We are the technical workshop of a regional fire service. Our crews need a radio-controlled, four-track load platform that takes hose, tools and extinguishing gear where people should not go.

1. Carry 100 kg on an open, flat deck at least 1,000 mm long and 300 mm wide, with points for fixing equipment.
2. Reach 1 m/s on level ground, and climb a 30° ramp laden.
3. Pass an 800 mm doorway. Stay within 2,400 mm length in every position, for our van.
4. Raise the deck to at least 800 mm for loading, with at least 350 mm clear under the belly. Lower it to 750 mm or less for travel. It must lift the full load even when rubble leaves it standing on two opposite corners, and hold its height without power.
5. Pull 11 kN with a winch at the front, with at least 10 m of rope.
6. Work two hours from its own 48 V battery at an average of 1,200 W.
7. Work outdoors and wet, in air from -10 to 60 °C, sealed to IP65.
8. Weigh no more than 250 kg empty.
9. Show the operator the ground on all four sides. Carry an emergency stop that one electrical fault cannot defeat.
10. Survive a track striking an obstacle without broken gearing. We service it ourselves with hand tools and a press, so wearing parts must come from the trade.
11. We build ten a year. Aim for €75,000 each in parts and labour, with no more than €5,000 of special tooling in all.
12. We have lathes, mills, welding, a press brake and a paint booth. Our suppliers cast, forge, mould, print, cut sheet by laser or water, cut gears, heat-treat and plate.

# The design

## What the load asks of one corner

Empty at the allowed 250 kg and laden with 100 kg, the machine weighs 3,430 N. On two opposite corners each carries half. Deck height has to change by at least 50 mm, and the belly has to rise with it.

| Choice | Option | Result |
|---|---|---|
| Changing height | Fixed tracks | The hull is 461 mm from belly to deck. With 350 mm below it, the deck stays at 811 mm, above the 750 mm limit. Rejected. |
| | Each track swings about a hull pivot | Deck and belly rise together. Chosen. |
| Track motors | In the pods | The gearmotor is 255 mm long and the track 120 mm wide. Its cables would also cross a moving joint. Rejected. |
| | In the hull, driving through the pivot | No cable crosses a joint. Chosen. |
| Pivot reducer | Self-locking worm, about 45% efficient | 11 N m × 160 × 0.45 = 792 N m, too little. Rejected. |
| | Strain wave set, 160:1 | 11 × 160 × 0.65 = 1,144 N m. Chosen. |
| Cases and pod blocks | Castings | Patterns for this many shapes would use up the tooling budget. Rejected. |
| | Plate and block, cut and milled | No patterns. Chosen. |

## Pods that stand and lie down

Pivots are 624 mm apart. Each pod has its sprocket on the pivot, a tip axle 545 mm away and a middle axle 210 mm along and 142 mm below. With the tips 40.5° down, the deck is at 839 mm. With the pods level, the machine rests on its middle wheels and the deck is at 627 mm.

A pod swings 90° each way. Straight up, the track clears the deck wing by 22 mm. Straight down, it passes the motor cover by about 6 mm. There are no end stops, so the controller must keep the limits.

Between tip and middle axle the pod's line slopes 23.0°. Beyond that angle only the tip bears, at a lever of 545 × cos 23.0° = 502 mm. One pivot then needs 3,430 / 2 × 0.502 = 861 N m.

Rubble under the tip of a level pod makes the pod's whole length the lever. At the estimated 278 kg empty, a 640 mm pod would then ask for 378 × 9.81 / 2 × 0.640 = 1,187 N m, more than the drive's peak of 1,140. That sets the pod's length.

## Pivot drive and its slip clutch

A 400 W motor with a 9:1 gearbox drives the strain wave set by a 1:1 chain. The drive is rated at 800 N m and peaks at 1,140, at 12.5°/s. Rising on all four pods takes 378 × 9.81 / 4 × 0.502 = 465 N m, well inside the rating.

The gear teeth bear 2,480 N m in a knock. A bronze cone in the pivot shaft's bell slips first: 0.11 × 34 kN × (45.3 / sin 8° + 41 mm) gives about 1,370 N m, and each clutch is set to 1,400 on a rig. The angle encoder sits behind the clutch, so a slip doesn't lose the pod's position.

At 1,400 N m the shaft's 32 mm neck sees 16T/πd³ = 218 MPa in torsion, against 0.58 × 550 = 319 MPa at yield for quenched and tempered 42CrMo4 of the bell's 120 mm. Bending and fatigue at the neck have still to be worked out. Two opposed taper roller bearings carry the overhung pod.

## Track drive round the same axis

A 750 W motor with a 20:1 gearbox drives a chain, then a 28:64 gear pair. The large gear is on a sleeve that turns round the pivot shaft. Each sprocket gets 39 × 64/28 × 0.95 = 84.7 N m, taken as 84. At 98 rpm and 97.4 mm pitch radius, the track runs at 1.0 m/s.

Four tracks pull 4 × 84 / 0.0974 = 3,450 N. At peak torque the 08B chain carries 78 N m / 38.6 mm = 2.0 kN.

## A narrow hull with motors across it

Eight motors lie across a 340 mm wide lower hull and end in lobed covers. Hull sides are 12 mm plate. Cheeks of 20 mm carry the bumpers and lifting eyes. The battery sits in a keyed well above.

The deck is 8 mm plate on four posts, with two 15 × 24 mm rails. With 1,000 N on its end, the rails are weakest at their M5 threads beside the posts, 346 mm from that end. Alone they would see 346 N m / 2,120 mm³ = 163 MPa there, against 240 at yield.

## What each family is made from

| Pieces | Material | Process and what it asks |
|---|---|---|
| Deck, rails, hull top, tray, sides, drive plates, cheeks, panels, lids, bumper bars, pod beams | 6061-T6 | Laser-cut; seats and threads machined afterwards |
| Wheels, sprocket discs, pod blocks, legs, tip heads, gear cases, pillars, motor covers, bumper blocks, cross member | 6061-T6 | Milled; inside corners take a cutter radius |
| Arms, sprocket cores | 7075-T6 | Arms milled; cores turned, then milled |
| Housings, reducer covers, posts, stand-offs, bearing spacers, stop guard | 6061-T6 | Turned |
| End walls, belly pans | 5052-H32 | Laser-cut and bent or rolled |
| Shafts, pinions, sleeves, hubs, clutch rings | 42CrMo4 | Turned; teeth hobbed, inner splines broached |
| Flexspline washers | 42CrMo4 | Laser-cut |
| Clutch cones; idler axles | Phosphor bronze; 303 stainless | Turned |
| Winch mounts; anchor plates; shaft caps | S355 | Laser-cut; mounts bent, anchor plates tapped |
| Gaskets; battery mat; controller board | Foam; cork; FR4 | Cut from sheet; board made as a printed circuit |

Pieces are turned over to serve both hands where possible, which keeps batches larger.

## Bought parts, power and cables

Tracks, gearmotors, reducers, bearings, seals, chains, tensioners, winch and electrical units are bought. The track motors' shafts are splined to order, so those motors need spares on the shelf. Chain wheels splined to order would need them too, and they wear. Each track drive therefore has two stock plate wheels, which we bore and drill ourselves. Six M5 screws hold each to a splined hub that stays in use.

The 48 V, 60 Ah pack holds 2.88 kWh against 2.4 kWh needed. All drives at their ratings draw 122 A through a 150 A main fuse and 35 mm² cable. With the track and pod motors at their peaks and the winch at its rating they would draw 208 A, above the pack's 150 A, so the controller needs a current limit, yet to be worked out. Each corner's driver has its own 40 A fuse. Looms are tied to the hull sides, tray and hull top; only the winch leads leave through glands.

One stop contact opens the contactor and winch relay coils. The other removes the drivers' enable signal, which stops torque and closes the brakes. The controller compares both.

## Building and opening it

1. Set four slip clutches and build them into closed pivot units.
2. Fit two to each hull side, then the drive plate, motors, chains, cheeks, sleeves and gear cases.
3. Join the sides with cross member and tray, wire the hull and close it.
4. Add winch, anchor plate, bumpers, pods, tracks and deck.

A jack screw between the pod beams tightens the track; two screws clamp its guide rods. Chains come out through the belly. Overhauling a reducer means taking off its hull side. Changing the battery means removing deck and lid, so it is charged in place.

## Check against the brief

| Need | Verdict |
|---|---|
| 100 kg; deck 1,000 × 300 mm | Met: 1,184 × 340 mm, with threaded fixing holes and a central slot |
| 1 m/s | Just reached on paper: 1.0 m/s at the motors' top speed, about 0.8 m/s at rated torque. To be tested, also on a low battery; if it falls short, the gear pair must change |
| 30° ramp | Pull met: about 2,180 N needed with 10% rolling drag, 3,450 N available. Grip and tipping to be tested |
| 800 mm door; 2,400 mm length | Met: 710 mm; about 1,936 mm with pods level |
| Deck and belly heights | Met: 839 mm raised with 375 mm under the belly screws; 637 mm lowered, over the deck's screw heads |
| Lift on two corners | Not yet shown, even at the drive's peak. At the estimated 278 kg empty each pivot needs 378 × 9.81 / 2 × 0.502 = 931 N m on flat footing, and 378 × 9.81 / 2 × 0.545 = 1,010 with rubble under the tip of a level pod. A payload 100 mm nearer one end adds 981 × 0.1 / 1.714 × 0.545 = 31 N m there. The winch with its mount and fairlead adds 92 × 0.47 / 1.714 × 0.545 = 14 at the front. That makes 1,055 against 1,140, only 8% in hand on an estimated weight and efficiency. Both must be measured before release |
| Hold without power | Met: 1,055 / 1,440 = 0.73 N m at a 1.3 N m brake |
| Winch 11 kN, 10 m | Rope met, 12 m. The winch gives the pull on its first layer only, at peak torque; 300 N m / 40.6 mm = 7.4 kN on the outer one. Its mount, the anchor plate and the tray are to be tested at 11 kN |
| Two hours | Met by capacity until the pack has aged to 2.4 / 2.88 = 83% of it, when it must be replaced; to be tested at -10 °C |
| -10 to 60 °C, IP65 | To be tested. From 25 °C the pack is estimated to reach 56 °C in one hot run and must cool before the next. Started at 60 °C, it would pass the usual 60 °C limit of lithium-ion cells, so cooling or hardier cells must be found |
| 250 kg | Missed: estimated 278 kg. Losing 28 kg means thinning plates throughout, so a question to the fire service: will 278 kg do? |
| View all round | Missed close ahead: the winch hides the first 2 m or so from the front camera. That camera must move to a bracket over the fairlead. The bracket and a sealed way out for the camera's lead, clear of the rope, have to be worked out, and the view tested there |
| Emergency stop | Two channels for tracks and pods. Missed for the winch: it hangs on the first contact, backed only by the controller, so one fault there is not fully covered. A relay held in by the enable signal must also cut the winch relay's coils. Its circuit on the controller board and its wiring have to be worked out, then tested |
| Knock to a track | Clutch slips below the gear limit; to be tested. It guards only the pod's drive: the shock on the track's own gears and chain when a track jams is yet to be calculated |
| Own service, trade parts | Met for bearings, seals, chains and chain wheels; the track motors' splined shafts are to order, and a trade source for the track is to be confirmed. Missed for sprocket cores, track gears and clutch cones, which wear but are made to drawing: trade parts must replace them |
| Ten a year, €75,000, €5,000 tooling | Not costed; both sums are still to be drawn up. Cut and milled pieces, shared hands and bought drives serve it; the broaches for the inner splines count as special tooling |

Other points stay open. Turning on the spot on dry concrete is estimated at 115 to 160 N m at two sprockets, against a peak of 168, so it is for seconds only and must be tried laden. The hull shades the aerials to the right front, so they need better places. A full winch pull is about three times the laden machine's weight, so the hull must be braced from behind, and the lifting eyes are no anchors for that. A 10 mm steel anchor plate on the tray's rear shelf, held by four M8 screws, takes a 2 t shackle. Under the shackle's 16 mm pin it sees 11 kN / (16 × 10 mm²) = 69 MPa.

## Winch stop and front camera still open

The model that follows has neither the winch's stop relay nor the front camera's new place yet. Its release waits for both, for the other open points above, and for the fire service's answer on the weight.

design.py (build123d, millimetres) builds the pieces and their assembly, and ends with product, the parts list, where each made piece names the folder of its shop programs. Its other words: bodies: what moves as one, the first standing still; joins: how the copies of a body hold; joints: a tree, each at 0 in the pose drawn; couples: gears, screws, belts and cables; cables: drawn only; order: each copy with the way it comes from, and how far; show: about six seconds of the product at work; carries: the load of its use; yearly: how many are made in a year; spec: the ratings, loads, sizes and flows of such a product; drives: what moves each axis; tools: tool points with their payload; harnesses: wires and cables with their ends, holds and runs, cut to length; tolerances: datums, sizes and fits that matter, by piece. Part 1 of 5:

FILE: design.py
"""Four-track firefighting robot platform: a load deck on a narrow hull, with a swinging track pod at each corner."""
import math

from build123d import *


# Frames. Hull: x forward, y left, z up, from the middle between the pivots.
# Side: x along the hull, y up, z outward from the hull's middle plane. Corner: the same, from a pivot.
# Pod: x from the pivot to the tip wheels, y toward the track's long run, z across from the track's middle.

# ---- Threads: pitch, clearance hole, cap head, button head and its height, key
METRIC = {3: (0.5, 3.4, 5.5, 5.7, 1.65, 2.5), 4: (0.7, 4.5, 7, 7.6, 2.2, 3), 5: (0.8, 5.5, 8.5, 9.5, 2.75, 4),
          6: (1, 6.6, 10, 10.5, 3.3, 5), 8: (1.25, 9, 13, 14, 4.4, 6), 10: (1.5, 11, 16, 17.5, 5.5, 8),
          12: (1.75, 13.5, 18, 21, 6.6, 10)}
PLAY, LEAD_IN, EDGE_BREAK = 0.04, 0.5, 0.4  # off a spigot; chamfer of seats and shaft ends, and of the large plates' cut edges
K5, M7, N7, SLIP = 0.01, 0.01, 0.02, 0.02  # onto a bearing's shaft; off its bore in steel and in aluminium; onto the bore of a ring that slides in
BEARINGS = {"6000": (10, 26, 8), "6002": (15, 32, 9), "6204": (20, 47, 14), "61904": (20, 37, 9), "61907": (35, 55, 10),
            "61814": (70, 90, 10), "32008": (40, 68, 19)}  # ISO 15 and ISO 355: bore, outside, width
FLOATING = {"6000": 1.5, "6204": 0.3, "61904": 1}  # room behind the outer ring, for the tolerances of the lengths
SEATS = {code: round(outside + (SLIP if code in FLOATING else -M7 if code == "61907" else -N7), 2) for code, (_, outside, _) in BEARINGS.items()}
DOWELS, DOWEL_PROUD = {5: 18, 8: 18, 12: 24}, 9  # ISO 8734: diameter and length; how far they stand out
DOWEL_TIGHT, DOWEL_FREE = {5: 4.98, 8: 7.98, 12: 11.97}, {5: 5.03, 8: 8.03, 12: 12.03}  # reamers
INVOLUTE_M, INVOLUTE_ANGLE = 0.6, 25  # splines, cut with a stock gear hob: module and pressure angle
HUB_TEETH, HUB_PLAY, SHAFT_TEETH, SHAFT_PLAY = 56, 0.04, 31, 0.06  # arm hub and track drive: teeth, and the play on a tooth
NECK_R, NECK_W = 1.5, 8.5  # round-cornered run-out behind a spline

# ---- Skeleton
PIVOT_X, POD_Y = 312, 292  # pivots from the hull's middle; middle of the tracks
POD_LENGTH, POD_ANGLE = 545, 40.5  # pivot to tip axle; below level as it stands
POD_SWING = 90  # each way from level
MID_AXLE = (210, -142)

# ---- Track
WHEEL_R, TRACK_W, BELT_T, CLEAT_H = 88, 120, 12, 10
TRACK_PITCHES, SPROCKET_TEETH = 29, 10
TRACK_HOLE = (32, 20)
TRACK_CORNERS = [(POD_LENGTH, 0), (0, 0), MID_AXLE]
TRACK_RUNS = [math.dist(a, b) for a, b in zip(TRACK_CORNERS, TRACK_CORNERS[1:] + TRACK_CORNERS[:1])]
TRACK_PITCH = sum(TRACK_RUNS) / (TRACK_PITCHES - SPROCKET_TEETH)
PITCH_R = SPROCKET_TEETH * TRACK_PITCH / (2 * math.pi)
PIVOT_HEIGHT = POD_LENGTH * math.sin(math.radians(POD_ANGLE)) + WHEEL_R + BELT_T + CLEAT_H

# ---- Wheels and sprocket
WHEEL_GAP, WHEEL_W, RIM_R, RIM_CHAMFER = 26, 25, 81, 1.5  # inner faces from the track's middle
WHEEL_DISH, WHEEL_HOLLOW, WHEEL_BOSS_R, WHEEL_HUB_R = 3, 12, 13, 23
V_RING, V_RING_GRIP, V_RING_LIP = (2 * WHEEL_HUB_R, 5, 7), 2, 1  # on the wheel's hub: seat, height, fitted width; under size; the lip's preload
SPOKES, SPOKE_W, WINDOW_R, WINDOW_CORNER = 6, 17, 73, 7
CARRIER_W, CARRIER_R = 40, 32  # leg and tip head, between the wheels
AXLE_HALF, AXLE_COLLAR_D = 39.5, 26
DISC_T, DISC_BORE, DISC_PILOT, DISC_DISH = 12, 78, 3, 2
DISC_HOLES, DISC_HOLE_D, DISC_HOLE_R = 16, 19, 68
DISC_SCREWS, DISC_SCREW_R = 8, 48
CORE_T, CORE_HUB_R, CORE_ROOT_R, CORE_TIP_R = 16, 56, 86, 103
TOOTH_ROOT, TOOTH_TIP, CORE_HOLE_D, CORE_HOLE_R = 28, 12, 22, 72
CORE_KEY_Z, CORE_SET_Z, CORE_SET_TURNS = -11, -17, (0, 90)  # key and set screws, clear of the sleeve's outer bearing

# ---- Pod frame
ARM_FACE, ARM_T, ARM_END, ARM_HALF = 42, 14, 170, 31
OUTER_ARM_R, INNER_ARM_R = 38, 53
ARM_SCREWS = [(x, y) for x in (118, 160) for y in (-22, 0, 22)]
ARM_DOWELS = [(139, y) for y in (-21, 21)]
ARM_GROOVES, ARM_GROOVE_Y = [(58, 109), (127, 151)], 11
GROOVE_W, GROOVE_DEPTH = 11, 3
BLOCK_HALF_H, BLOCK_HALF_W = 31, 32
ROOT_BLOCK, ROOT_POCKET = (108, 318), (258, 298)
TIP_BLOCK = (378, 435)
POCKET_W, POCKET_CORNER = 24, 8.5
LEG_SCREWS = [(MID_AXLE[0] + x, y) for x in (-25, 25) for y in (-23, 0, 23)]
LEG_GROOVES = [(MID_AXLE[0] - 16, MID_AXLE[0] + 16)]
BEAM, BEAM_HALF, BEAM_T = (251, 432), 28, 10
BEAM_SCREWS = [(x, y) for x in (263, 306, 391, 422) for y in (-19, 0, 19)]
BEAM_GROOVES, BEAM_GROOVE_Y = [(271, 298), (314, 383), (399, 414)], 10
HEAD_BACK = 467  # rear face of the tip head; it can go back 20 to free the track
GUIDE_D, GUIDE_Y, GUIDE_LENGTH, GUIDE_SEAT = 16, 19.5, 120, 32
JACK_LENGTH, JACK_SINK, JACK_POCKET = 70, 22, (16.2, 22, 11.5)  # M10 tension screw, the counterbore for its head, and the pocket that holds its lock nut
ROD_CLAMP, ROD_CLAMP_LENGTH = BEAM_SCREWS[9], 30  # this screw of each beam goes on to a guide rod and clamps it

# ---- Lower hull
SIDE_IN, SIDE_T = 158, 12
SIDE_OUT = SIDE_IN + SIDE_T
NOSE_R, NOSE_LEAN, SIDE_TOP = 83, 15, 157  # round the pivot, then leaning back
PAN_T, PAN_BEND, PAN_LIP_X, PAN_SEAM, PAN_BREAK = 3, 6, 280, 0.25, 0.25
PAN_PLAY = 0.5  # the pan slides in between the cheeks, and its lip under the tray; sealant fills the play
PAN_HALF = SIDE_OUT - PAN_PLAY
PAN_FLOOR_SCREWS, PAN_NOSE_SCREWS = (40, 120, 200, 280), (35, 100)
KEEL_W, KEEL_H, KEEL_SCREW_X, KEEL_SCREW_Z = 44, 16, 12, (-110, -37, 37, 110)
CHEEK_T = 20
CHEEK_OUT = SIDE_OUT + CHEEK_T
CHEEK_TOP, CHEEK_NOSE = 155, 139
CHEEK = [(90, CHEEK_TOP, 14), (-113, CHEEK_TOP, 112), (-113, -86, 100), (62, -86, 30), (110, -60, 20),
         (CHEEK_NOSE, 12, 10), (CHEEK_NOSE, 62, 10)]  # corners with their radii
CHEEK_SCREWS = [(-62, 128), (-88, 100), (-101, 64), (-92, -30), (-55, -68), (40, 128)]
TOP_EYE_X, NOSE_EYE_Y, EYE_SHIM = 65, 38, 2
BUMPERS = [(97, 101, 27), (107, NOSE_EYE_Y, 0), (101, -16, -22)]  # middle of each end block, and the way its bar faces
BUMPER_BLOCK, BAR_W, BAR_T = (22, 44, 30), 52, 10
BLOCK_END_SCREWS = [(x, y) for x in (-5, 5) for y in (-15, 0, 15)]
BLOCK_FACE_SCREWS = [(y, z) for y in (-7.5, 7.5) for z in (-6, 6)]

# ---- Strain wave set, size 45, high-torque series
STRAIN_WAVE_CUP_OD = 155  # circular spline outer diameter, h7
STRAIN_WAVE_CUP_W = 19  # circular spline width
STRAIN_WAVE_CUP_PCD = 140  # its bolt circle
STRAIN_WAVE_CUP_N = 16  # its screws, class 12.9
STRAIN_WAVE_CUP_HOLE = 9  # its screw holes
STRAIN_WAVE_CUP_L = 58.5  # length over all
STRAIN_WAVE_CUP_PD = 114.3  # pitch diameter of the teeth
STRAIN_WAVE_CUP_BOSS = 72  # output boss diameter
STRAIN_WAVE_CUP_BORE = 32  # output boss bore, H7
STRAIN_WAVE_CUP_BPCD = 54  # output bolt circle
STRAIN_WAVE_CUP_BN = 8  # output screws
STRAIN_WAVE_CUP_BHOLE = 9  # output screw holes
STRAIN_WAVE_CUP_P = 8.2  # how far the input hub stands above the circular spline
STRAIN_WAVE_CUP_HUB = 41.9  # input hub diameter
STRAIN_WAVE_CUP_SHAFT = 19  # input bore, H7
STRAIN_WAVE_CUP_KEY = 6  # keyway width
STRAIN_WAVE_CUP_KH = 2.8  # keyway depth in the hub
STRAIN_WAVE_CUP_SET = 5  # set screws in the hub, two at 90 degrees

# ---- Drives, in the corner frame
MODULE, PINION_TEETH, GEAR_TEETH, BACKLASH, GEAR_Z = 2, 28, 64, 0.15, (192, 208)
COUNTER_Y, COUNTER_HOLE, GEAR_RECESS = MODULE * (PINION_TEETH + GEAR_TEETH) / 2, 32, (33, 55, 9)
CHAINS = {"Track": (12.7, 19, 60, 260), "Pivot": (9.525, 21, 64, 204.5)}  # pitch, teeth, links, and centres that leave slack for the tensioner
CHAIN_SIZES = {"Track": (8.51, 7.2, 11.8, 16.7), "Pivot": (6.35, 5.3, 8.2, 10.8)}  # ISO 606 08B-1 and 06B-1: roller, tooth width, plate height, width
TRACK_SPAN, PIVOT_SPAN = CHAINS["Track"][3], CHAINS["Pivot"][3]
TRACK_MOTOR_Y, PIVOT_MOTOR_Y = 82, -4
TRACK_MOTOR = (PIVOT_X - math.sqrt(TRACK_SPAN ** 2 - (COUNTER_Y - TRACK_MOTOR_Y) ** 2), TRACK_MOTOR_Y)  # side frame
PIVOT_MOTOR = (PIVOT_X - math.sqrt(PIVOT_SPAN ** 2 - PIVOT_MOTOR_Y ** 2), PIVOT_MOTOR_Y)
MOTOR_D, MOTOR_PILOT, MOTOR_SCREW_R, MOTOR_LEAD_Z = 80, 60, 35, (124, 144)
TRACK_MOTOR_END, PIVOT_MOTOR_END = 292, 268
SHAFT_D, COUNTER_D, SHAFT_END, CHAIN_HUB_END = 15, 20, 10, 27  # a chain wheel comes off into the gap between left and right shafts
CHAIN_Z, CHAIN_HUB_R, SET_SCREW_Z = SHAFT_END + CHAIN_SIZES["Track"][1] / 2, 18, 21
CHAIN_FACE, CHAIN_BORE, CHAIN_FLANGE_D, CHAIN_SCREW_R = SHAFT_END + CHAIN_SIZES["Track"][1], 28, 54, 21.5  # a track chain wheel is a plate on a splined hub
SHOE_R, SHOE_Z, TENSION_ARM, TENSION_HUB, TENSION_FOOT = 15, (6, 23), 70, 20, 5
TENSION_SCREWS, TENSION_LEAN = [(TENSION_ARM + x, 0) for x in (17, 30)], {"Track": 2, "Pivot": -4}
PLATE_IN, PLATE_T = 28, 12
PLATE_OUT = PLATE_IN + PLATE_T
PLATE = [(215, -62, 20), (260, -80, 20), (392, -80, 79), (392, 12, 10), (356, 116, 20), (250, 150, 20)]  # half, side frame
PLATE_WINDOW = [(152, -38, 10), (244, -38, 10), (270, -18, 10), (270, 18, 10), (240, 52, 10), (152, 52, 10)]
PLATE_MID_WINDOW = [(58, -10, 10), (58, 30, 10)]
DRIVER_AT, DRIVER_SIZE, DRIVER_SCREWS = (200, 105), (120, 80, 28), (110, 70)
STANDOFFS, STANDOFF_D = [(0, -28), (0, 122)], 20
SPLINE_Z, SPLINE_TURN, WAVE_RATIO = (52, 52 + STRAIN_WAVE_CUP_W), 180 / STRAIN_WAVE_CUP_N, 160
SPLINE_D, CUP_BOSS_D, CUP_BORE, WAVE_BORE = STRAIN_WAVE_CUP_OD, STRAIN_WAVE_CUP_BOSS, STRAIN_WAVE_CUP_BORE, STRAIN_WAVE_CUP_SHAFT
WAVE_HUB_Z = SPLINE_Z[0] - STRAIN_WAVE_CUP_P
CUP_FACE, CUP_BOSS_T = WAVE_HUB_Z + STRAIN_WAVE_CUP_L, 9.6
SHIM_T, CUP_WASHER_T = 0.2, 3
FLANGE_Z = CUP_FACE + SHIM_T
# Slip clutch between flexspline and pivot shaft. Twelve spring stacks press with 34 kN; greased, cone and ring then slip at
# 0.11 x 34 kN x (45.3 / sin 8 + 41) = 1400 N m. It is run in and set to that on a rig: above the drive's peak, below what the teeth bear.
CLUTCH_D, BELL_Z, BELL_FLOOR, CONE_D, CONE_ANGLE, CONE_GAP = 120, (110, 126), 121, 92, 8, 1
CLUTCH_RING_Z, CLUTCH_SCREW_R, CLUTCH_SCREWS, STACK_H = (103, BELL_Z[0] - CONE_GAP), 53, 12, 7.4
HOUSING_D, HOUSING_BODY_D, HOUSING_ROOM_D, HOUSING_SPIGOT = 160, 140, 126, 90
HOUSING_FLANGE_END, HOUSING_ROOM_END, HOUSING_SCREW_R, HOUSING_SCREWS = 96, 128, 55, 8
HOUSING_RECESS, HOUSING_RECESS_END = (43, 62), 140.5  # the clutch's screw heads run in it
COVER_SPIGOT, COVER_PLAY, COVER_SUNK = 50, 0.2, 8  # the drive plate rides on the covers and doesn't place them
COUNTER_SHOULDER = PLATE_OUT - FLOATING["61904"] / 2  # its floating bearing stands midway between the reducer cover and the seat's floor
INNER_BEARING_Z, PILOT_BEARING_Z, COUNTER_BEARING_Z = 30, 96, COUNTER_SHOULDER - BEARINGS["61904"][2]
INNER_BEARING_END = INNER_BEARING_Z + BEARINGS["6002"][2]
CLIPS = {19: (18, 1.2, (SPLINE_Z[1], SPLINE_Z[1] + 1.3)), 15: (14.3, 1, (INNER_BEARING_Z - 1.1, INNER_BEARING_Z)),
         32: (33.7, 1.2, (INNER_BEARING_END, INNER_BEARING_END + 1.3))}  # DIN 471 and 472: groove diameter, thickness, and the groove's sides
TAPER_Z = (146, 163)  # the cups' backs, on the two sides of the housing's rib
LOCK_NUT_Z = TAPER_Z[1] + BEARINGS["32008"][2]
HOUSING_END = LOCK_NUT_Z - 1  # the nut stands clear, for a hook spanner
ENCODER_Z, ENCODER_D = 117, 124
SLEEVE_END, SLEEVE_SEAT_D, SLEEVE_BORE, SEAL_LEAD_IN = 323, 65, 48, (224, 230)
SLEEVE_ROOM = 0.4  # behind the sleeve's outer bearing, which is pressed in by both rings until it meets the spacer
HUB_SPLINE_Z = (323, 344)
HUB_D, HUB_SPIGOT, HUB_NOSE, HUB_END, HUB_SCREW_R, HUB_SCREWS = 73, 44, 312, 345, 29.5, 8
HUB_LEAD_IN = (38.5, 5)  # DIN 3760: diameter and length
CAP_D, CAP_T, CAP_SCREW_R, CAP_SCREWS = 42, 5, 10, 6
KEYS = {"Key 5x16": (5, 5, 16, 3), "Key 6x20": (6, 6, 20, 3.5), "Key 12x32": (12, 8, 32, 5)}  # DIN 6885 A: width, height, length, depth in the shaft
CHAIN_KEY_Z, WAVE_KEY_Z = 19.5, 58

# ---- Gear case and motor covers
CASE_R, CASE_TOP_R, CASE_LEDGE, CASE_FACE = 77, 42, 212, 215
CASE_ROOM_R, CASE_ROOM_TOP_R, CASE_BOSS_R, CASE_BOSS_END = 67, 33, 51, 222
CASE_SCREWS = [(s * x, y) for x, y in ((72, 0), (36, -62.5), (54, 59)) for s in (1, -1)]
CASE_DOWELS = [(s * 62.5, -36) for s in (1, -1)]  # centre its seal on the sleeve
SEAL, HUB_SEAL = (75, 90, 10), (42, 55, 7)  # DIN 3760 AS
LOBE_R, COVER_WALL, COVER_RING_H, COVER_LID_T, COVER_RIB_R, COVER_BLEND = 46, 4, 66, 5, 6.5, 10.5
COVER_HEEL = [(34, 19, 30), (68, -20, 30)]
ROOM_BLENDS = [(19, 60), (19, 30), (40, -11), (60, -34.5)]  # cutter radii beside the inner ribs
COVER_RODS = [(69, 127), (10.5, 45), (44, -28), (132, -47), (101, 49)]
LID_FAN, LID_RAYS, LINE_W, LINE_DEPTH = (30, -12), (2, 22, 42, 62, 82), 3.2, 0.8

# ---- Upper hull, in the hull frame
TRAY_T, TOP_T, HULL_TOP, HULL_HALF_W = 15, 12, 290, 215
TRAY_TOP, TOP_UNDER = SIDE_TOP + TRAY_T, HULL_TOP - TOP_T
WALL_H = TOP_UNDER - TRAY_TOP
PILLAR_X, PILLAR_IN, PILLAR_CORNER = (228, 270), 192, 8
PILLAR_SCREWS = [(236, 201), (258, 202)]
PILLAR_GROOVES, PILLAR_GROOVE = (28, 50, 72), (7, 3)  # above the tray; width and depth
WALL_X, WALL_T, WALL_BEND, FACET = 388, 10, 16, 35  # the facets run at this angle to the hull's length
FACET_LENGTH = (WALL_X - PILLAR_X[1]) / math.cos(math.radians(FACET))
WALL_HALF = PILLAR_IN - FACET_LENGTH * math.sin(math.radians(FACET))
FACET_SCREWS, FRONT_SCREWS = (15, 122), (-70, 70)
GLANDS, GLAND_Z, GLAND_BORE = (36, 84), 232, 5.8  # along the facet
WALL_LINES = [((34, 244), (90, 244)), ((34, 193), (74, 185))]  # along the facet, and height
KNEE_GROOVES = [((118, TRAY_TOP + z), (150, TRAY_TOP + z)) for z in PILLAR_GROOVES]  # they run out in the bend
TOP_OUTLINE = [(272, HULL_HALF_W, 8), (272, 201, 3), (280, 201, 3), (378, 132, 4), (378, 120, 3), (396, 120, 10)]  # one quarter
SHELF_X, SHELF_HALF, SHELF_SLOT = 500, 90, (36, 144)
BATTERY, BATTERY_LEDGE, WELL_DEPTH = (350, 280, 122), (100, 70), 10
BATTERY_KEY, WELL_LEAD_IN, WELL_WINDOW, MAT_T = 30, 4, (290, 190), 3  # the cut corner lets the pack in one way; the chains show through the window
WELL_FLOOR, BATTERY_SCREW, BATTERY_SUNK = TRAY_TOP - WELL_DEPTH, (60, 122), 6
FUSE_HATCH_X, FUSE_HATCH, FUSE_COVER, FUSE_COVER_SCREW = 274, (84, 110), (108, 134), (46, 58)  # under the deck's slot
AERIAL_AT, ISOLATOR_AT, WALL_PORT_Y = (156, 28), (-60, 0), 56  # in the left panel; an aerial in the rear wall, a vent in the front one
AERIAL_OFF, AERIAL_H, LEAD_HOLE = 30, 72, 20  # an aerial stands upright, a quarter wave off its wall; under lamps and cameras
HATCH, LID, LID_T, LID_NOTCH = (362, 292), (410, 400), 4, (58, 166)
GASKET_T, LID_GAP, LID_SPACER_D = 3, 2, 10  # spacers stop the lid when the foam is squeezed by a third
LID_SCREWS = [(x, y) for x in (-160, -80, 80, 160) for y in (-188, 188)] + [(x, y) for x in (-194, 194) for y in (-110, 0, 110)]
TRAY_SCREWS = (-210, -130, -45, 45, 130, 210)
CABLE_HOLE, CABLE_HOLE_D = (212, 112), 46
PANEL, PANEL_T, PANEL_Z = (494, 114), 4, 225
PANEL_SCREWS = [(x, y) for x in (-240, 240) for y in (-37, 0, 37)]
GUARD_D, GUARD_BORE, GUARD_H, GUARD_SCREW_R = 84, 66, 22, 37.5
START_AT, SWITCH_AT, SERVICE_AT, CHARGE_AT = (-56, 22), (-92, 26), (-92, -22), (85, 16)
SOCKET_HOLE, SOCKET_SCREWS, SOCKET_FLANGE = 24, 28, (50, 6)
PANEL_LINES = [((126, 13), (132, 6)), ((132, 6), (205, 6)), ((205, 6), (216, 23)), ((216, 23), (229, 23)), ((111, -35), (117, -42)), ((117, -42), (190, -42))]
LAMP_AT, LAMP_TURN, LAMP_SIZE, LAMP_SCREW_Y = (302, 122), 50, (48, 104, 52), 36
CAMERA_X, CAMERA_Y, CAMERA_SIZE, CAMERA_SCREW_Y = 356, 190, (42, 100, 42), 38

# ---- Deck
DECK_TOP, DECK_T = 375, 8
DECK_UNDER = DECK_TOP - DECK_T
DECK = [(180, 355, 10), (180, 204, 26), (250, 204, 28), (268, 170, 16), (592, 170, 20)]  # one quarter
DECK_SLOT, HAND_SLOT, WING_SLOT_Y, END_SLOT_X = (740, 124), (138, 24), 322, 560
MAST_HOLE, MAST_HOLE_D = (-90, 285), 36
POST_AT, POST_D, STUD_AT = (225, 172), 50, (564, 144)
RAIL_Y, RAIL_T, RAIL_H, RAIL_END_H, RAIL_HALF, RAIL_TAPER = 76, 15, 24, 12, 588, 440
RAIL_SCREWS, FIXING_HOLES = [82 * k for k in range(-7, 8)], [(145, 92), (145, 325)]

# ---- Winch
WINCH_AT = (456, 0, 232)
WINCH_SCREWS = [(x, y) for x in (-30, 30) for y in (-58, 58)]
MOUNT_T, MOUNT_BEND, MOUNT_HALF, MOUNT_BACK, MOUNT_FRONT, MOUNT_TOP = 6, 10, 88, 405, 526, 240
FAIRLEAD_Z, FAIRLEAD_SCREW_Y, MOUNT_WINDOW = 208, 76, (90, 26)
MOUNT_SCREWS = [(490, y) for y in (-79, 79)]
HOOK_TILT, STRAP_LENGTH = 35, 290
WINCH_TERMINALS = {"red": (-58, -8, 150), "black": (-58, 9, 150)}
ANCHOR_T, ANCHOR_EYE, ANCHOR_HOLE_D = 10, (-525, 0, 24), 20  # on the rear shelf; the eye stands clear of it for a shackle

# ---- Switchgear and controls
UNITS = {"Main fuse": (Pos(-55, 185, TRAY_TOP) * Rot(0, 0, -90), (30, 70, 40)),  # seat in the hull, and size
         "Main contactor": (Pos(170, 182, TRAY_TOP) * Rot(0, 0, -90), (56, 60, 46)),
         "Distribution block": (Pos(282, 32, TRAY_TOP), (60, 100, 40)),
         "Winch relay": (Pos(282, -74, TRAY_TOP), (60, 50, 40)),
         "Converter": (Pos(-215, 0, TRAY_TOP), (50, 70, 26)),
         "Radio router": (Pos(-215, 0, TOP_UNDER) * Rot(0, 180, 0), (54, 90, 24))}
EAR, EAR_T, SHROUD_H, STUD_BOSS = 12, 4, 3, 6
POST_SIZE, PLUG_EXIT, PLUG_TURNS = (20, 14), (44, 0, 17), {"red": 170, "black": 10}  # the battery's touch-safe posts, and where the lead leaves their plugs
TIE_MOUNT, WIRE_LANE = (19, 19, 5), 156
BOARD_AT, BOARD_SIZE, BOARD_T, BOARD_LIFT, BOARD_HOLES = (-305, 0), (100, 130), 1.6, 10, (90, 120)


# ======================================================================== shared features
LOW = (Align.CENTER, Align.CENTER, Align.MIN)
HIGH = (Align.CENTER, Align.CENTER, Align.MAX)
QUADRANTS = [(1, 1), (-1, 1), (-1, -1), (1, -1)]
UP, DOWN, AHEAD, BACK, LEFT, RIGHT = (0, 0, 1), (0, 0, -1), (1, 0, 0), (-1, 0, 0), (0, 1, 0), (0, -1, 0)
FLIP = Rot(180, 0, 0)


def facing(point, way):
    """A place whose z axis points that way."""
    return Plane(point, z_dir=way).location


def spots(points, z, way=UP):
    return [facing((x, y, z), way) for x, y in points]


def polar(r, degrees):
    return r * math.cos(math.radians(degrees)), r * math.sin(math.radians(degrees))


def circle_of(r, count, start=0):
    return [polar(r, start + 360 * k / count) for k in range(count)]


def four(x, y):
    return [(a * x, b * y) for a, b in QUADRANTS]


def around(centre, points):
    return [(centre[0] + x, centre[1] + y) for x, y in points]


def both_ends(points):
    return [(h * x, y) for h in (1, -1) for x, y in points]


def drilled(places, d, depth):
    with Locations(*places):
        Cylinder(d / 2, depth, align=HIGH, mode=Mode.SUBTRACT)


def tapped(places, m, depth, blind=True):
    """A thread at its major diameter; a blind one has its tap drill 2.5 pitches deeper."""
    drilled(places, m, depth)
    if blind:
        drilled(places, round(m - METRIC[m][0] + 0.01, 1), depth + 2.5 * METRIC[m][0])


def reamed(places, d, depth):
    """A blind reamed hole; the drill goes 1 deeper."""
    drilled(places, d, depth)
    drilled(places, round(d) - 0.5, depth + 1)


def clearance(places, m, depth, sunk=0):
    """ISO 273 medium hole, counterbored for a cap head if sunk."""
    drilled(places, METRIC[m][1], depth)
    if sunk:
        drilled(places, METRIC[m][2] + 1, sunk)


def mouth(places, d, size=LEAD_IN):
    """A 90 degree lead-in on a hole."""
    with Locations(*places):
        Cone(d / 2, d / 2 + size, size, align=HIGH, mode=Mode.SUBTRACT)


def countersunk(places, m, depth):
    """For an ISO 10642 head."""
    clearance(places, m, depth)
    mouth(places, METRIC[m][1], (2.24 * m - METRIC[m][1]) / 2)


def break_edges(plate, sides=(0, -1)):
    """Round a plate's lower and upper face."""
    faces = plate.faces().sort_by(Axis.Z)
    chamfer([edge for side in sides for edge in faces[side].edges()], EDGE_BREAK)


def slab(outline, z0, z1, mode=Mode.ADD):
    """A flat outline extruded between two heights."""
    extrude(Pos(0, 0, z0) * outline, amount=z1 - z0, dir=UP, mode=mode)


def disc(d, z0, z1, at=(0, 0), mode=Mode.ADD):
    with Locations((*at, z0)):
        Cylinder(d / 2, z1 - z0, align=LOW, mode=mode)


def brick(x, y, z, mode=Mode.ADD):
    with Locations((sum(x) / 2, sum(y) / 2, sum(z) / 2)):
        Box(abs(x[1] - x[0]), abs(y[1] - y[0]), abs(z[1] - z[0]), mode=mode)


def annulus(inner_r, outer_r):
    with BuildSketch() as ring:
        Circle(outer_r)
        Circle(inner_r, mode=Mode.SUBTRACT)
    return ring.sketch


def rounded(corners):
    """A polygon of (x, y, corner radius)."""
    points, ends = [Vector(x, y) for x, y, _ in corners], []
    with BuildSketch() as outline:
        with BuildLine():
            for before, at, after, (*_, r) in zip(points[-1:] + points, points, points[1:] + points, corners):
                back, on = (before - at).normalized(), (after - at).normalized()
                reach = r / math.tan(math.radians(back.get_angle(on) / 2))
                ends.append((at + back * reach, at + on * reach))
                if r:
                    TangentArc(*ends[-1], tangent=-back)
            for (_, start), (end, _) in zip(ends, ends[1:] + ends):
                if (end - start).length > 1e-6:
                    Line(start, end)
        make_face()
    return outline.sketch


def oblong(x, half, r):
    return rounded([(x[0], -half, r), (x[1], -half, r), (x[1], half, r), (x[0], half, r)])


def centred(size, r):
    return oblong((-size[0] / 2, size[0] / 2), size[1] / 2, r)


def from_half(corners):
    return rounded(corners + [(-x, y, r) for x, y, r in reversed(corners)])


def from_quarter(corners):
    return from_half([(x, -y, r) for x, y, r in corners] + corners[::-1])


def wrapped(circles):
    """The outline that a belt takes round circles (x, y, r), given anticlockwise; one with a negative r presses in from outside."""
    pairs = list(zip(circles, circles[1:] + circles[:1]))
    normals = [math.degrees(math.atan2(b[1] - a[1], b[0] - a[0]) - math.acos((a[2] - b[2]) / math.dist(a[:2], b[:2]))) for a, b in pairs]
    with BuildSketch() as outline:
        with BuildLine():
            for k, (a, b) in enumerate(pairs):
                turn = (normals[k] - normals[k - 1]) % math.copysign(360, a[2])
                ThreePointArc(*around(a, [polar(a[2], normals[k - 1] + turn * t) for t in (0, 0.5, 1)]))
                Line(*around(a, [polar(a[2], normals[k])]), *around(b, [polar(b[2], normals[k])]))
        make_face()
    return outline.sketch


def strokes(lines, width):
    """Round-ended slots, each from one point to another."""
    with BuildSketch() as slots:
        for a, b in lines:
            SlotCenterPoint(((a[0] + b[0]) / 2, (a[1] + b[1]) / 2), b, width)
    return slots.sketch


def grooves(stretches, y):
    return strokes([((a + GROOVE_W / 2, s * y), (b - GROOVE_W / 2, s * y)) for a, b in stretches for s in (-1, 1)], GROOVE_W)


def stepped(start, steps, inside=False, edge=LEAD_IN):
    """The (r, z) line of a turned skin: from z = start, steps of (diameter, up to z), with two diameters for a taper; each outer corner has a chamfer."""
    line, z, out = [], start, -1 if inside else 1
    sizes = [d if isinstance(d, tuple) else (d, d) for d, _ in steps]
    free = [(-out * math.inf,) * 2]
    for (_, before), (a, b), (after, _), (_, end) in zip(free + sizes, sizes, sizes[1:] + free, steps):
        first, last = [edge if a == b != 0 and out * (a - other) > 3 * edge else 0 for other in (before, after)]
        line += [(a / 2 - out * first, z), (a / 2, z + first), (b / 2, end - last), (b / 2 - out * last, end)]
        z = end
    return [p for k, p in enumerate(line) if not k or p != line[k - 1]]


def section(start, outside, bore=None, edge=LEAD_IN):
    """Half the section of a turned piece, to be revolved about z."""
    inner = stepped(start, bore or [(0, outside[-1][1])], True, edge)
    with BuildSketch(Plane.XZ) as half:
        with BuildLine():
            Polyline(*stepped(start, outside, False, edge), *reversed(inner), close=True)
        make_face()
    return half.sketch


def key_place(key, shaft_d, z):
    """The floor of a key seat on a shaft's +x side."""
    return Plane((shaft_d / 2 - KEYS[key][3], 0, z), x_dir=UP, z_dir=(1, 0, 0)).location


def key_seat(key, shaft_d, z):
    width, height, length, _ = KEYS[key]
    with BuildSketch(Plane(key_place(key, shaft_d, z))) as seat:
        SlotOverall(length, width)
    extrude(seat.sketch, amount=height, mode=Mode.SUBTRACT)


def keyway_top(key, bore):
    return bore / 2 + KEYS[key][1] - KEYS[key][3] + 0.3


def keyway(key, bore, z):
    brick((0, keyway_top(key, bore)), (-KEYS[key][0] / 2, KEYS[key][0] / 2), z, Mode.SUBTRACT)


def flank_angle(teeth, module, angle, thinned, r):
    """Degrees from the middle of an involute tooth to its flank, at a radius."""
    pitch_r, pressure = module * teeth / 2, math.radians(angle)
    roll = math.acos(min(pitch_r * math.cos(pressure) / r, 1))
    return math.degrees((math.pi * module / 2 - thinned) / (2 * pitch_r) + math.tan(pressure) - pressure - math.tan(roll) + roll)


def tooth_gaps(teeth, module=MODULE, angle=20, thinned=BACKLASH):
    """The gaps of an involute gear or spline; a tooth stands on +x."""
    pitch_r = module * teeth / 2
    base_r, root_r, out_r = pitch_r * math.cos(math.radians(angle)), pitch_r - 1.25 * module, pitch_r + 1.1 * module

    def flank(r, side):
        return polar(r, 180 / teeth + side * (180 / teeth - flank_angle(teeth, module, angle, thinned, r)))

    low_r = max(base_r, root_r)
    with BuildSketch() as gap:
        with BuildLine():
            for side in (-1, 1):
                ThreePointArc(flank(low_r, side), flank(pitch_r, side), flank(out_r, side))
                if low_r > root_r:
                    Line(flank(root_r, side), flank(low_r, side))
            Line(flank(root_r, -1), flank(root_r, 1))
            Line(flank(out_r, -1), flank(out_r, 1))
        make_face()
    with BuildSketch() as gaps:
        with PolarLocations(0, teeth):
            add(gap.sketch)
    return gaps.sketch


def spline_d(teeth, inside=False):
    """Over a shaft's teeth, or between those of its hub."""
    return INVOLUTE_M * (teeth + (-2 if inside else 2))


def splined(teeth, z):
    slab(tooth_gaps(teeth, INVOLUTE_M, INVOLUTE_ANGLE, 0), *z, Mode.SUBTRACT)


def spline_corners(teeth, play):
    """Round the hole in a splined hub; each short flank is drawn as two straights"""
    radii = (spline_d(teeth, True) / 2, INVOLUTE_M * teeth / 2, spline_d(teeth) / 2 + INVOLUTE_M / 6)
    return [polar(r, 360 * k / teeth + side * flank_angle(teeth, INVOLUTE_M, INVOLUTE_ANGLE, -play, r))
            for k in range(teeth) for side in (-1, 1) for r in radii[::-side]]


def spline_hole(teeth, play, z):
    with BuildSketch() as hole:
        Polygon(*spline_corners(teeth, play), align=None)
    slab(hole.sketch, *z, Mode.SUBTRACT)


def necked(d, z):
    """The hob's run-out in a shaft, from z onward."""
    with BuildSketch(Plane.XZ) as groove, Locations((d / 2, z + NECK_W / 2)):
        SlotOverall(NECK_W, 2 * NECK_R, rotation=90)
    revolve(groove.sketch, Axis.Z, mode=Mode.SUBTRACT)


def clip_groove(d):
    groove_d, _, z = CLIPS[d]
    slab(annulus(*sorted((groove_d / 2, d - groove_d / 2))), *z, Mode.SUBTRACT)


def track_stations():
    """For each cleat: the axle line's point under it, the way it faces, and its wheel if it lies on one. The first stands on the floor."""
    ways = [math.degrees(math.atan2(b[1] - a[1], b[0] - a[0])) for a, b in zip(TRACK_CORNERS, TRACK_CORNERS[1:] + TRACK_CORNERS[:1])]

    def station(run):
        normal, k = POD_ANGLE - 90, 0
        while True:
            arc = math.radians((ways[k] - 90 - normal) % 360) * PITCH_R
            if run <= arc:
                return TRACK_CORNERS[k], normal + math.degrees(run / PITCH_R), k
            run, normal = run - arc, ways[k] - 90
            if run <= TRACK_RUNS[k]:
                return around(TRACK_CORNERS[k], [polar(run, ways[k])])[0], normal, None
            run, k = run - TRACK_RUNS[k], (k + 1) % 3

    return [station(n * TRACK_PITCH / 2) for n in range(2 * TRACK_PITCHES)]  # cleats and holes in turn


def facet_place(along, depth, z, side=1):
    """On an end wall's facet: z points out of it."""
    x, y = around((PILLAR_X[1], PILLAR_IN), [polar(along, -FACET)])[0]
    nx, ny = polar(1, 90 - FACET)
    return facing((x - depth * nx, side * (y - depth * ny), z), (nx, side * ny, 0))


def wall_screws():
    on_facets = [facet_place(along, WALL_T / 2, 0, side).position for along in FACET_SCREWS for side in (-1, 1)]
    return [(p.X, p.Y) for p in on_facets] + [(WALL_X - WALL_T / 2, y) for y in FRONT_SCREWS]


def pan_screws(lift, z, end=1):
    """Round one end of a hull side, so far off its edge."""
    nx, ny = polar(1, NOSE_LEAN)
    r = NOSE_R + lift
    return ([facing((end * x, -r, z), (0, -1, 0)) for x in PAN_FLOOR_SCREWS]
            + [facing((end * (PIVOT_X + r * nx - s * ny), r * ny + s * nx, z), (end * nx, ny, 0)) for s in PAN_NOSE_SCREWS])


def pan_line(lift, start_x, under_lip=0):
    """The hull's belly, nose and top lip, so far off the sides' edge."""
    r, top = NOSE_R + lift, SIDE_TOP - PAN_T + lift - under_lip
    nx, ny = polar(1, NOSE_LEAN)
    knee = PIVOT_X + r * math.tan(math.radians(45 + NOSE_LEAN / 2))
    return [(start_x, -r, 0), (knee, -r, r), (PIVOT_X + (r - top * ny) / nx, top, PAN_BEND + lift), (PAN_LIP_X, top, 0)]


def lamp_places():
    return [Pos(a * LAMP_AT[0], b * LAMP_AT[1], HULL_TOP) * Rot(0, 0, b * (LAMP_TURN if a > 0 else 180 - LAMP_TURN)) for a, b in QUADRANTS]


def camera_places():
    return [Rot(0, 0, 90 * k) * Pos(CAMERA_Y if k % 2 else CAMERA_X, 0, HULL_TOP) for k in range(4)]


def unit_screws(name):
    return [(0, s * (UNITS[name][1][1] + EAR) / 2) for s in (-1, 1)]


def unit_holes(z):
    return [seat * Pos(*p) for name, (seat, _) in UNITS.items() if math.isclose(seat.position.Z, z) for p in unit_screws(name)]


# ======================================================================== pods
def make_idler_wheel():
    """z = 0 is the inner face."""
    axle_d, nose, floor = BEARINGS["6204"][0], CARRIER_W / 2 - WHEEL_GAP, AXLE_HALF + 0.5 - WHEEL_GAP
    with BuildSketch() as windows:
        Circle(WINDOW_R)
        for k in range(SPOKES // 2):
            Rectangle(2 * WHEEL_R, SPOKE_W, rotation=360 * k / SPOKES, mode=Mode.SUBTRACT)
        fillet(windows.vertices(), WINDOW_CORNER)
    with BuildPart() as wheel:
        revolve(section(0, [(2 * WHEEL_R, WHEEL_W)], edge=RIM_CHAMFER), Axis.Z)
        slab(annulus(WHEEL_BOSS_R, RIM_R), WHEEL_W - WHEEL_DISH, WHEEL_W, Mode.SUBTRACT)
        slab(annulus(WHEEL_HUB_R, RIM_R), 0, WHEEL_HOLLOW, Mode.SUBTRACT)
        slab(windows.sketch, 0, WHEEL_W, Mode.SUBTRACT)
        disc(2 * WHEEL_HUB_R, nose + 1, 0)  # carries the V-ring
        disc(AXLE_COLLAR_D + 1, nose, 0)  # bears on the inner ring
        drilled([facing((0, 0, nose), DOWN)], axle_d, floor - nose)
        mouth([facing((0, 0, nose), DOWN)], axle_d)
        clearance([Pos(0, 0, WHEEL_W)], 6, WHEEL_W, WHEEL_DISH)
    return wheel.part


AXLE_SHOULDER = CARRIER_W / 2 - BEARINGS["6204"][2]
AXLE_PROFILE = (-AXLE_HALF, [(20 - PLAY, -CARRIER_W / 2), (20 + K5, -AXLE_SHOULDER), (AXLE_COLLAR_D, AXLE_SHOULDER),
                             (20 + K5, CARRIER_W / 2), (20 - PLAY, AXLE_HALF)])


def make_idler_axle():
    with BuildPart() as axle:
        revolve(section(*AXLE_PROFILE), Axis.Z)
        tapped([Pos(0, 0, AXLE_HALF), facing((0, 0, -AXLE_HALF), DOWN)], 6, 14)
    return axle.part


def idler_seats(at):
    _, outside, width = BEARINGS["6204"]
    faces = spots([at], CARRIER_W / 2) + spots([at], -CARRIER_W / 2, DOWN)
    drilled(faces[:1], outside - 6, CARRIER_W)
    drilled(faces, SEATS["6204"], width + FLOATING["6204"])
    mouth(faces, SEATS["6204"])


def both_faces(points, half):
    return spots(points, half) + spots(points, -half, DOWN)


def make_wheel_leg():
    x, y = MID_AXLE
    with BuildPart() as leg:
        brick((x - CARRIER_R, x + CARRIER_R), (y, BLOCK_HALF_H), (-CARRIER_W / 2, CARRIER_W / 2))
        disc(2 * CARRIER_R, -CARRIER_W / 2, CARRIER_W / 2, MID_AXLE)
        slab(strokes([((x, y + 52), (x, -BLOCK_HALF_H - 24))], 38), -CARRIER_W / 2, CARRIER_W / 2, Mode.SUBTRACT)
        idler_seats(MID_AXLE)
        tapped(both_faces(LEG_SCREWS, CARRIER_W / 2), 6, 15.5)
    return leg.part


def make_tip_head():
    with BuildPart() as head:
        brick((HEAD_BACK, POD_LENGTH), (-CARRIER_R, CARRIER_R), (-CARRIER_W / 2, CARRIER_W / 2))
        disc(2 * CARRIER_R, -CARRIER_W / 2, CARRIER_W / 2, (POD_LENGTH, 0))
        idler_seats((POD_LENGTH, 0))
        rods = [facing((HEAD_BACK, s * GUIDE_Y, 0), (-1, 0, 0)) for s in (-1, 1)]
        reamed(rods, GUIDE_D, GUIDE_SEAT)
        mouth(rods, GUIDE_D)
        pad = [facing((HEAD_BACK, 0, 0), BACK)]  # a hard pin takes the tension screw's tip
        reamed(pad, DOWEL_TIGHT[12], DOWELS[12] - DOWEL_PROUD)
        mouth(pad, DOWEL_TIGHT[12])
    return head.part


def upright_pocket(x, width):
    """Through a pod block, from the track's long run downward."""
    extrude(Plane.XZ * oblong(x, width / 2, POCKET_CORNER), amount=BLOCK_HALF_H, both=True, mode=Mode.SUBTRACT)


def make_root_block():
    step = ARM_END + 1
    half = [(ROOT_BLOCK[0], ARM_FACE, 2), (step, ARM_FACE, 0), (step, BLOCK_HALF_W, 0), (ROOT_BLOCK[1], BLOCK_HALF_W, 2)]
    with BuildPart() as block:
        extrude(Plane.XZ * rounded([(x, -z, r) for x, z, r in half] + half[::-1]), amount=BLOCK_HALF_H, both=True)
        upright_pocket((MID_AXLE[0] - CARRIER_R - POCKET_CORNER, MID_AXLE[0] + CARRIER_R + POCKET_CORNER), CARRIER_W + PLAY)
        upright_pocket(ROOT_POCKET, POCKET_W)
        upright_pocket((ROOT_BLOCK[0] + 10, ARM_END - 10), CARRIER_W)
        for z in (-BLOCK_HALF_W, BLOCK_HALF_W - GROOVE_DEPTH):
            slab(grooves(LEG_GROOVES, ARM_GROOVE_Y), z, z + GROOVE_DEPTH, Mode.SUBTRACT)
        tapped(both_faces(ARM_SCREWS, ARM_FACE) + both_faces(BEAM_SCREWS[:6], BLOCK_HALF_W), 6, 14)
        clearance(both_faces(LEG_SCREWS, BLOCK_HALF_W), 6, BLOCK_HALF_W, 6)
        reamed(both_faces(ARM_DOWELS, ARM_FACE), DOWEL_TIGHT[12], DOWELS[12] - DOWEL_PROUD + 0.5)  # on both faces: it fits either hand
    return block.part


def make_tip_block():
    length = TIP_BLOCK[1] - TIP_BLOCK[0]
    with BuildPart() as block:
        brick(TIP_BLOCK, (-BLOCK_HALF_H, BLOCK_HALF_H), (-BLOCK_HALF_W, BLOCK_HALF_W))
        rods = [facing((TIP_BLOCK[1], s * GUIDE_Y, 0), (1, 0, 0)) for s in (-1, 1)]
        drilled(rods, GUIDE_D, length)
        mouth(rods, GUIDE_D)
        clearance([facing((TIP_BLOCK[0], 0, 0), BACK)], 10, length, JACK_SINK)
        extrude(Plane.YZ.offset(TIP_BLOCK[1]) * centred(JACK_POCKET, 5.3), amount=-JACK_POCKET[2], mode=Mode.SUBTRACT)
        tapped(both_faces(BEAM_SCREWS[6:], BLOCK_HALF_W), 6, 14)
        tapped([half * Pos(*ROD_CLAMP, BLOCK_HALF_W) for half in (Pos(), FLIP)], 6, BLOCK_HALF_W, blind=False)
    return block.part


def make_pod_beam():
    with BuildPart() as beam:
        slab(oblong(BEAM, BEAM_HALF, 3), 0, BEAM_T)
        slab(grooves(BEAM_GROOVES, BEAM_GROOVE_Y), BEAM_T - GROOVE_DEPTH, BEAM_T, Mode.SUBTRACT)
        clearance(spots(BEAM_SCREWS, BEAM_T), 6, BEAM_T, 6)
    return beam.part


def arm_plate(root_r):
    """z = 0 lies on the root block."""
    slab(wrapped([(0, 0, root_r), (ARM_END - 4, 4 - ARM_HALF, 4), (ARM_END - 4, ARM_HALF - 4, 4)]), 0, ARM_T)
    slab(grooves(ARM_GROOVES, ARM_GROOVE_Y), ARM_T - GROOVE_DEPTH, ARM_T, Mode.SUBTRACT)
    clearance(spots(ARM_SCREWS, ARM_T), 6, ARM_T, 6)


HUB_HOLES = circle_of(HUB_SCREW_R, HUB_SCREWS, 22.5)
HUB_DOWELS = circle_of(HUB_SCREW_R, 4, 45)


def make_outer_arm():
    with BuildPart() as arm:
        arm_plate(OUTER_ARM_R)
        drilled([Pos(0, 0, ARM_T)], HUB_SPIGOT, ARM_T)
        mouth([FLIP], HUB_SPIGOT)
        clearance(spots(HUB_HOLES, ARM_T), 6, ARM_T, 6)
        for d, dowels in ((8, HUB_DOWELS), (12, ARM_DOWELS)):
            reamed(spots(dowels, 0, DOWN), DOWEL_FREE[d], DOWEL_PROUD + 0.5)
    return arm.part


def make_inner_arm():
    _, outside, width = BEARINGS["61814"]
    with BuildPart() as arm:
        arm_plate(INNER_ARM_R)
        drilled([FLIP], outside - 6, ARM_T)
        drilled([FLIP], SEATS["61814"], width)
        mouth([FLIP], SEATS["61814"])
    return arm.part


def make_sprocket_disc():
    """z = 0 lies on the core."""
    with BuildPart() as plate:
        revolve(section(0, [(2 * WHEEL_R, DISC_T)], edge=RIM_CHAMFER), Axis.Z)
        drilled([Pos(0, 0, DISC_T)], 2 * RIM_R, DISC_DISH)
        drilled([FLIP], DISC_BORE, DISC_T)
        mouth([FLIP], DISC_BORE)
        drilled(spots(circle_of(DISC_HOLE_R, DISC_HOLES, 180 / DISC_HOLES), DISC_T), DISC_HOLE_D, DISC_T)
        clearance(spots(circle_of(DISC_SCREW_R, DISC_SCREWS, 22.5), DISC_T), 6, DISC_T, 4)
    return plate.part


CORE_END = WHEEL_GAP + DISC_PILOT
CORE_PROFILE = (-CORE_END, [(DISC_BORE - PLAY, -WHEEL_GAP), (2 * CORE_HUB_R, -CORE_T / 2), (2 * CORE_TIP_R + 2, CORE_T / 2),
                            (2 * CORE_HUB_R, WHEEL_GAP), (DISC_BORE - PLAY, CORE_END)], [(SLEEVE_SEAT_D, CORE_END)])


def core_set_screw(turn, r):
    return facing((*polar(r, turn), CORE_SET_Z), (*polar(1, turn), 0))


def make_sprocket_core():
    with BuildSketch() as toothed:
        Circle(CORE_ROOT_R)
        with PolarLocations(0, SPROCKET_TEETH):
            Polygon((CORE_ROOT_R - 3, -TOOTH_ROOT / 2), (CORE_TIP_R, -TOOTH_TIP / 2), (CORE_TIP_R, TOOTH_TIP / 2), (CORE_ROOT_R - 3, TOOTH_ROOT / 2), align=None)
        fillet([v for v in toothed.vertices() if math.hypot(v.X, v.Y) < CORE_ROOT_R + 1], 10.5)
        fillet([v for v in toothed.vertices() if math.hypot(v.X, v.Y) > CORE_TIP_R], 4)
    with BuildPart() as core:
        revolve(section(*CORE_PROFILE), Axis.Z)
        slab(toothed.sketch, -CORE_END, CORE_END, Mode.INTERSECT)
        keyway("Key 12x32", SLEEVE_SEAT_D, (-CORE_END, CORE_END))
        drilled(spots(circle_of(CORE_HOLE_R, SPROCKET_TEETH), CORE_T / 2), CORE_HOLE_D, CORE_T)
        tapped(both_faces(circle_of(DISC_SCREW_R, DISC_SCREWS, 22.5), WHEEL_GAP), 6, 14)
        tapped([core_set_screw(turn, CORE_HUB_R) for turn in CORE_SET_TURNS], 8, CORE_HUB_R - SLEEVE_SEAT_D / 2 + 1, blind=False)
    return core.part


HUB_PROFILE = (HUB_NOSE, [((HUB_LEAD_IN[0], HUB_SEAL[0]), HUB_NOSE + HUB_LEAD_IN[1]), (HUB_SEAL[0], SLEEVE_END + 1), (HUB_D, POD_Y + ARM_FACE),
                          (HUB_SPIGOT - PLAY, HUB_END)], [(35.2, HUB_SPLINE_Z[0]), (spline_d(HUB_TEETH, True), HUB_END)])  # the flanks centre it


def hexagon(across_flats):
    with BuildSketch() as outline:
        RegularPolygon(across_flats / 2, 6, major_radius=False)
    return outline.sketch


def make_arm_hub():
    with BuildPart() as hub:
        revolve(section(*HUB_PROFILE), Axis.Z)
        spline_hole(HUB_TEETH, HUB_PLAY, (HUB_NOSE, HUB_END))
        tapped(spots(HUB_HOLES, POD_Y + ARM_FACE), 6, ARM_T, blind=False)
        drilled(spots(HUB_DOWELS, POD_Y + ARM_FACE), DOWEL_TIGHT[8], ARM_T)
    return hub.part


def make_shaft_cap():
    with BuildPart() as cap:
        disc(CAP_D, 0, CAP_T)
        clearance(spots(circle_of(CAP_SCREW_R, CAP_SCREWS), CAP_T), 4, CAP_T)
    return cap.part


# ======================================================================== pivot and track drives
def cone_to(z):
    """The clutch's taper, from the bell's mouth."""
    return (CONE_D, CONE_D - 2 * (z - BELL_Z[0]) * math.tan(math.radians(CONE_ANGLE))), z


PIVOT_SHAFT_PROFILE = (BELL_Z[0], [(CLUTCH_D - PLAY, BELL_Z[1]), (48, TAPER_Z[0] - BEARINGS["32008"][2]),
                                   (40 + K5, TAPER_Z[0] + 1), (40 - SLIP, LOCK_NUT_Z - 2), (40, GEAR_Z[0]),  # the inner cone is tight; the outer one slides under the nut
                                   (35, HUB_SPLINE_Z[0] - NECK_R), (spline_d(HUB_TEETH), HUB_SPLINE_Z[1])], [cone_to(BELL_FLOOR), (0, HUB_SPLINE_Z[1])])

CUP_HOLES = circle_of(STRAIN_WAVE_CUP_BPCD / 2, STRAIN_WAVE_CUP_BN)
CLUTCH_HOLES = circle_of(CLUTCH_SCREW_R, CLUTCH_SCREWS)


def make_pivot_shaft():
    with BuildPart() as shaft:
        revolve(section(*PIVOT_SHAFT_PROFILE), Axis.Z)  # M40 x 1.5 for the KM8 nut ends the 40 seat
        necked(35, HUB_SPLINE_Z[0] - NECK_W)
        splined(HUB_TEETH, (HUB_SPLINE_Z[0] - NECK_R, HUB_SPLINE_Z[1]))
        clearance(spots(CLUTCH_HOLES, BELL_Z[1]), 6, BELL_Z[1] - BELL_Z[0])
        tapped(spots(circle_of(CAP_SCREW_R, CAP_SCREWS), HUB_SPLINE_Z[1]), 4, 11.5)
    return shaft.part


PILOT_END = PILOT_BEARING_Z + BEARINGS["6000"][2]
CONE_END = BELL_FLOOR - CONE_GAP
CONE_PROFILE = (PILOT_BEARING_Z, [(CUP_BORE - PLAY, FLANGE_Z), (CUP_BOSS_D - 0.1, CLUTCH_RING_Z[1]), (CONE_D, BELL_Z[0]), cone_to(CONE_END)],
                [(SEATS["6000"], PILOT_END + FLOATING["6000"]), (24, CONE_END)])


def make_clutch_cone():
    with BuildPart() as cone:
        revolve(section(*CONE_PROFILE), Axis.Z)
        tapped(spots(CUP_HOLES, CONE_END), 8, CONE_END - FLANGE_Z, blind=False)
    return cone.part


CLUTCH_RING_PROFILE = (CLUTCH_RING_Z[0], [(CLUTCH_D, CLUTCH_RING_Z[1])], [(CUP_BOSS_D, CLUTCH_RING_Z[1])])


def make_clutch_ring():
    with BuildPart() as ring:
        revolve(section(*CLUTCH_RING_PROFILE), Axis.Z)
        tapped(spots(CLUTCH_HOLES, CLUTCH_RING_Z[1]), 6, CLUTCH_RING_Z[1] - CLUTCH_RING_Z[0], blind=False)
    return ring.part


def cup_ring(thickness):
    slab(annulus(CUP_BORE / 2 + 0.25, CUP_BOSS_D / 2 - 0.25), 0, thickness)
    clearance(spots(CUP_HOLES, thickness), 8, thickness)


def make_flexspline_washer():
    with BuildPart() as washer:
        cup_ring(CUP_WASHER_T)
    return washer.part


HOUSING_PROFILE = (SPLINE_Z[1] - 5, [(HOUSING_D, HOUSING_FLANGE_END), (HOUSING_BODY_D, SIDE_IN), (HOUSING_SPIGOT - PLAY, HOUSING_END)],
                   [(SPLINE_D, SPLINE_Z[1]), (HOUSING_ROOM_D, HOUSING_ROOM_END), (SEATS["32008"], TAPER_Z[0]), (61, TAPER_Z[1]), (SEATS["32008"], HOUSING_END)])
SPLINE_HOLES = circle_of(STRAIN_WAVE_CUP_PCD / 2, STRAIN_WAVE_CUP_N, SPLINE_TURN)
COVER_HOLES = circle_of(STRAIN_WAVE_CUP_PCD / 2, 4, 45)
HOUSING_HOLES, HOUSING_DOWELS = circle_of(HOUSING_SCREW_R, HOUSING_SCREWS, 22.5), circle_of(HOUSING_SCREW_R, 4)


def make_pivot_housing():
    with BuildPart() as housing:
        revolve(section(*HOUSING_PROFILE), Axis.Z)
        slab(annulus(*HOUSING_RECESS), HOUSING_ROOM_END, HOUSING_RECESS_END, Mode.SUBTRACT)
        tapped(spots(SPLINE_HOLES, SPLINE_Z[1], DOWN), 8, 19)
        tapped(spots(HOUSING_HOLES, SIDE_IN), 8, SIDE_IN - HOUSING_RECESS_END, blind=False)
        reamed(spots(HOUSING_DOWELS, SIDE_IN), DOWEL_TIGHT[12], DOWELS[12] - SIDE_T + 0.5)
        tapped([facing((-HOUSING_BODY_D / 2, 0, ENCODER_Z), (-1, 0, 0))], 12, 10, blind=False)  # M12 x 1 for the read head
    return housing.part


REDUCER_COVER_PROFILE = (PLATE_IN, [(COVER_SPIGOT - COVER_PLAY, PLATE_OUT), (HOUSING_D - 3, PLATE_OUT + 2), (HOUSING_D, SPLINE_Z[0] + 4)],
                         [(27, INNER_BEARING_Z), (SEATS["6002"], PLATE_OUT + 3), (48, PLATE_OUT + 6), (118, SPLINE_Z[0]), (SPLINE_D, SPLINE_Z[0] + 4)])


def make_reducer_cover():
    with BuildPart() as cover:
        revolve(section(*REDUCER_COVER_PROFILE), Axis.Z)
        clip_groove(32)
        clearance(spots(SPLINE_HOLES, PLATE_OUT, DOWN), 8, SPLINE_Z[0] - PLATE_OUT, COVER_SUNK)
        tapped(spots(COVER_HOLES, PLATE_OUT, DOWN), 6, SPLINE_Z[0] - PLATE_OUT, blind=False)
    return cover.part


INPUT_SHAFT_PROFILE = (SHAFT_END, [(SHAFT_D, INNER_BEARING_Z - 1), (SHAFT_D + K5, INNER_BEARING_END), (20, PLATE_OUT + 1), (24, WAVE_HUB_Z),
                                   (WAVE_BORE, SPLINE_Z[1] + 4.5), (14, PILOT_BEARING_Z), (10 + K5, PILOT_END)])


def make_input_shaft():
    with BuildPart() as shaft:
        revolve(section(*INPUT_SHAFT_PROFILE), Axis.Z)
        key_seat("Key 5x16", SHAFT_D, CHAIN_KEY_Z)
        key_seat("Key 6x20", WAVE_BORE, WAVE_KEY_Z)
        clip_groove(SHAFT_D)
        clip_groove(WAVE_BORE)
    return shaft.part


PINION_Z, COUNTER_END = SIDE_OUT + BEARINGS["61904"][2], GEAR_Z[1] - 0.5
COUNTER_NECKS = (PLATE_OUT - BEARINGS["61904"][2] - NECK_W, GEAR_Z[0] - NECK_W)
COUNTER_SPLINES = ((SHAFT_END, COUNTER_NECKS[0] + NECK_R), (GEAR_Z[0] - NECK_R, COUNTER_END))
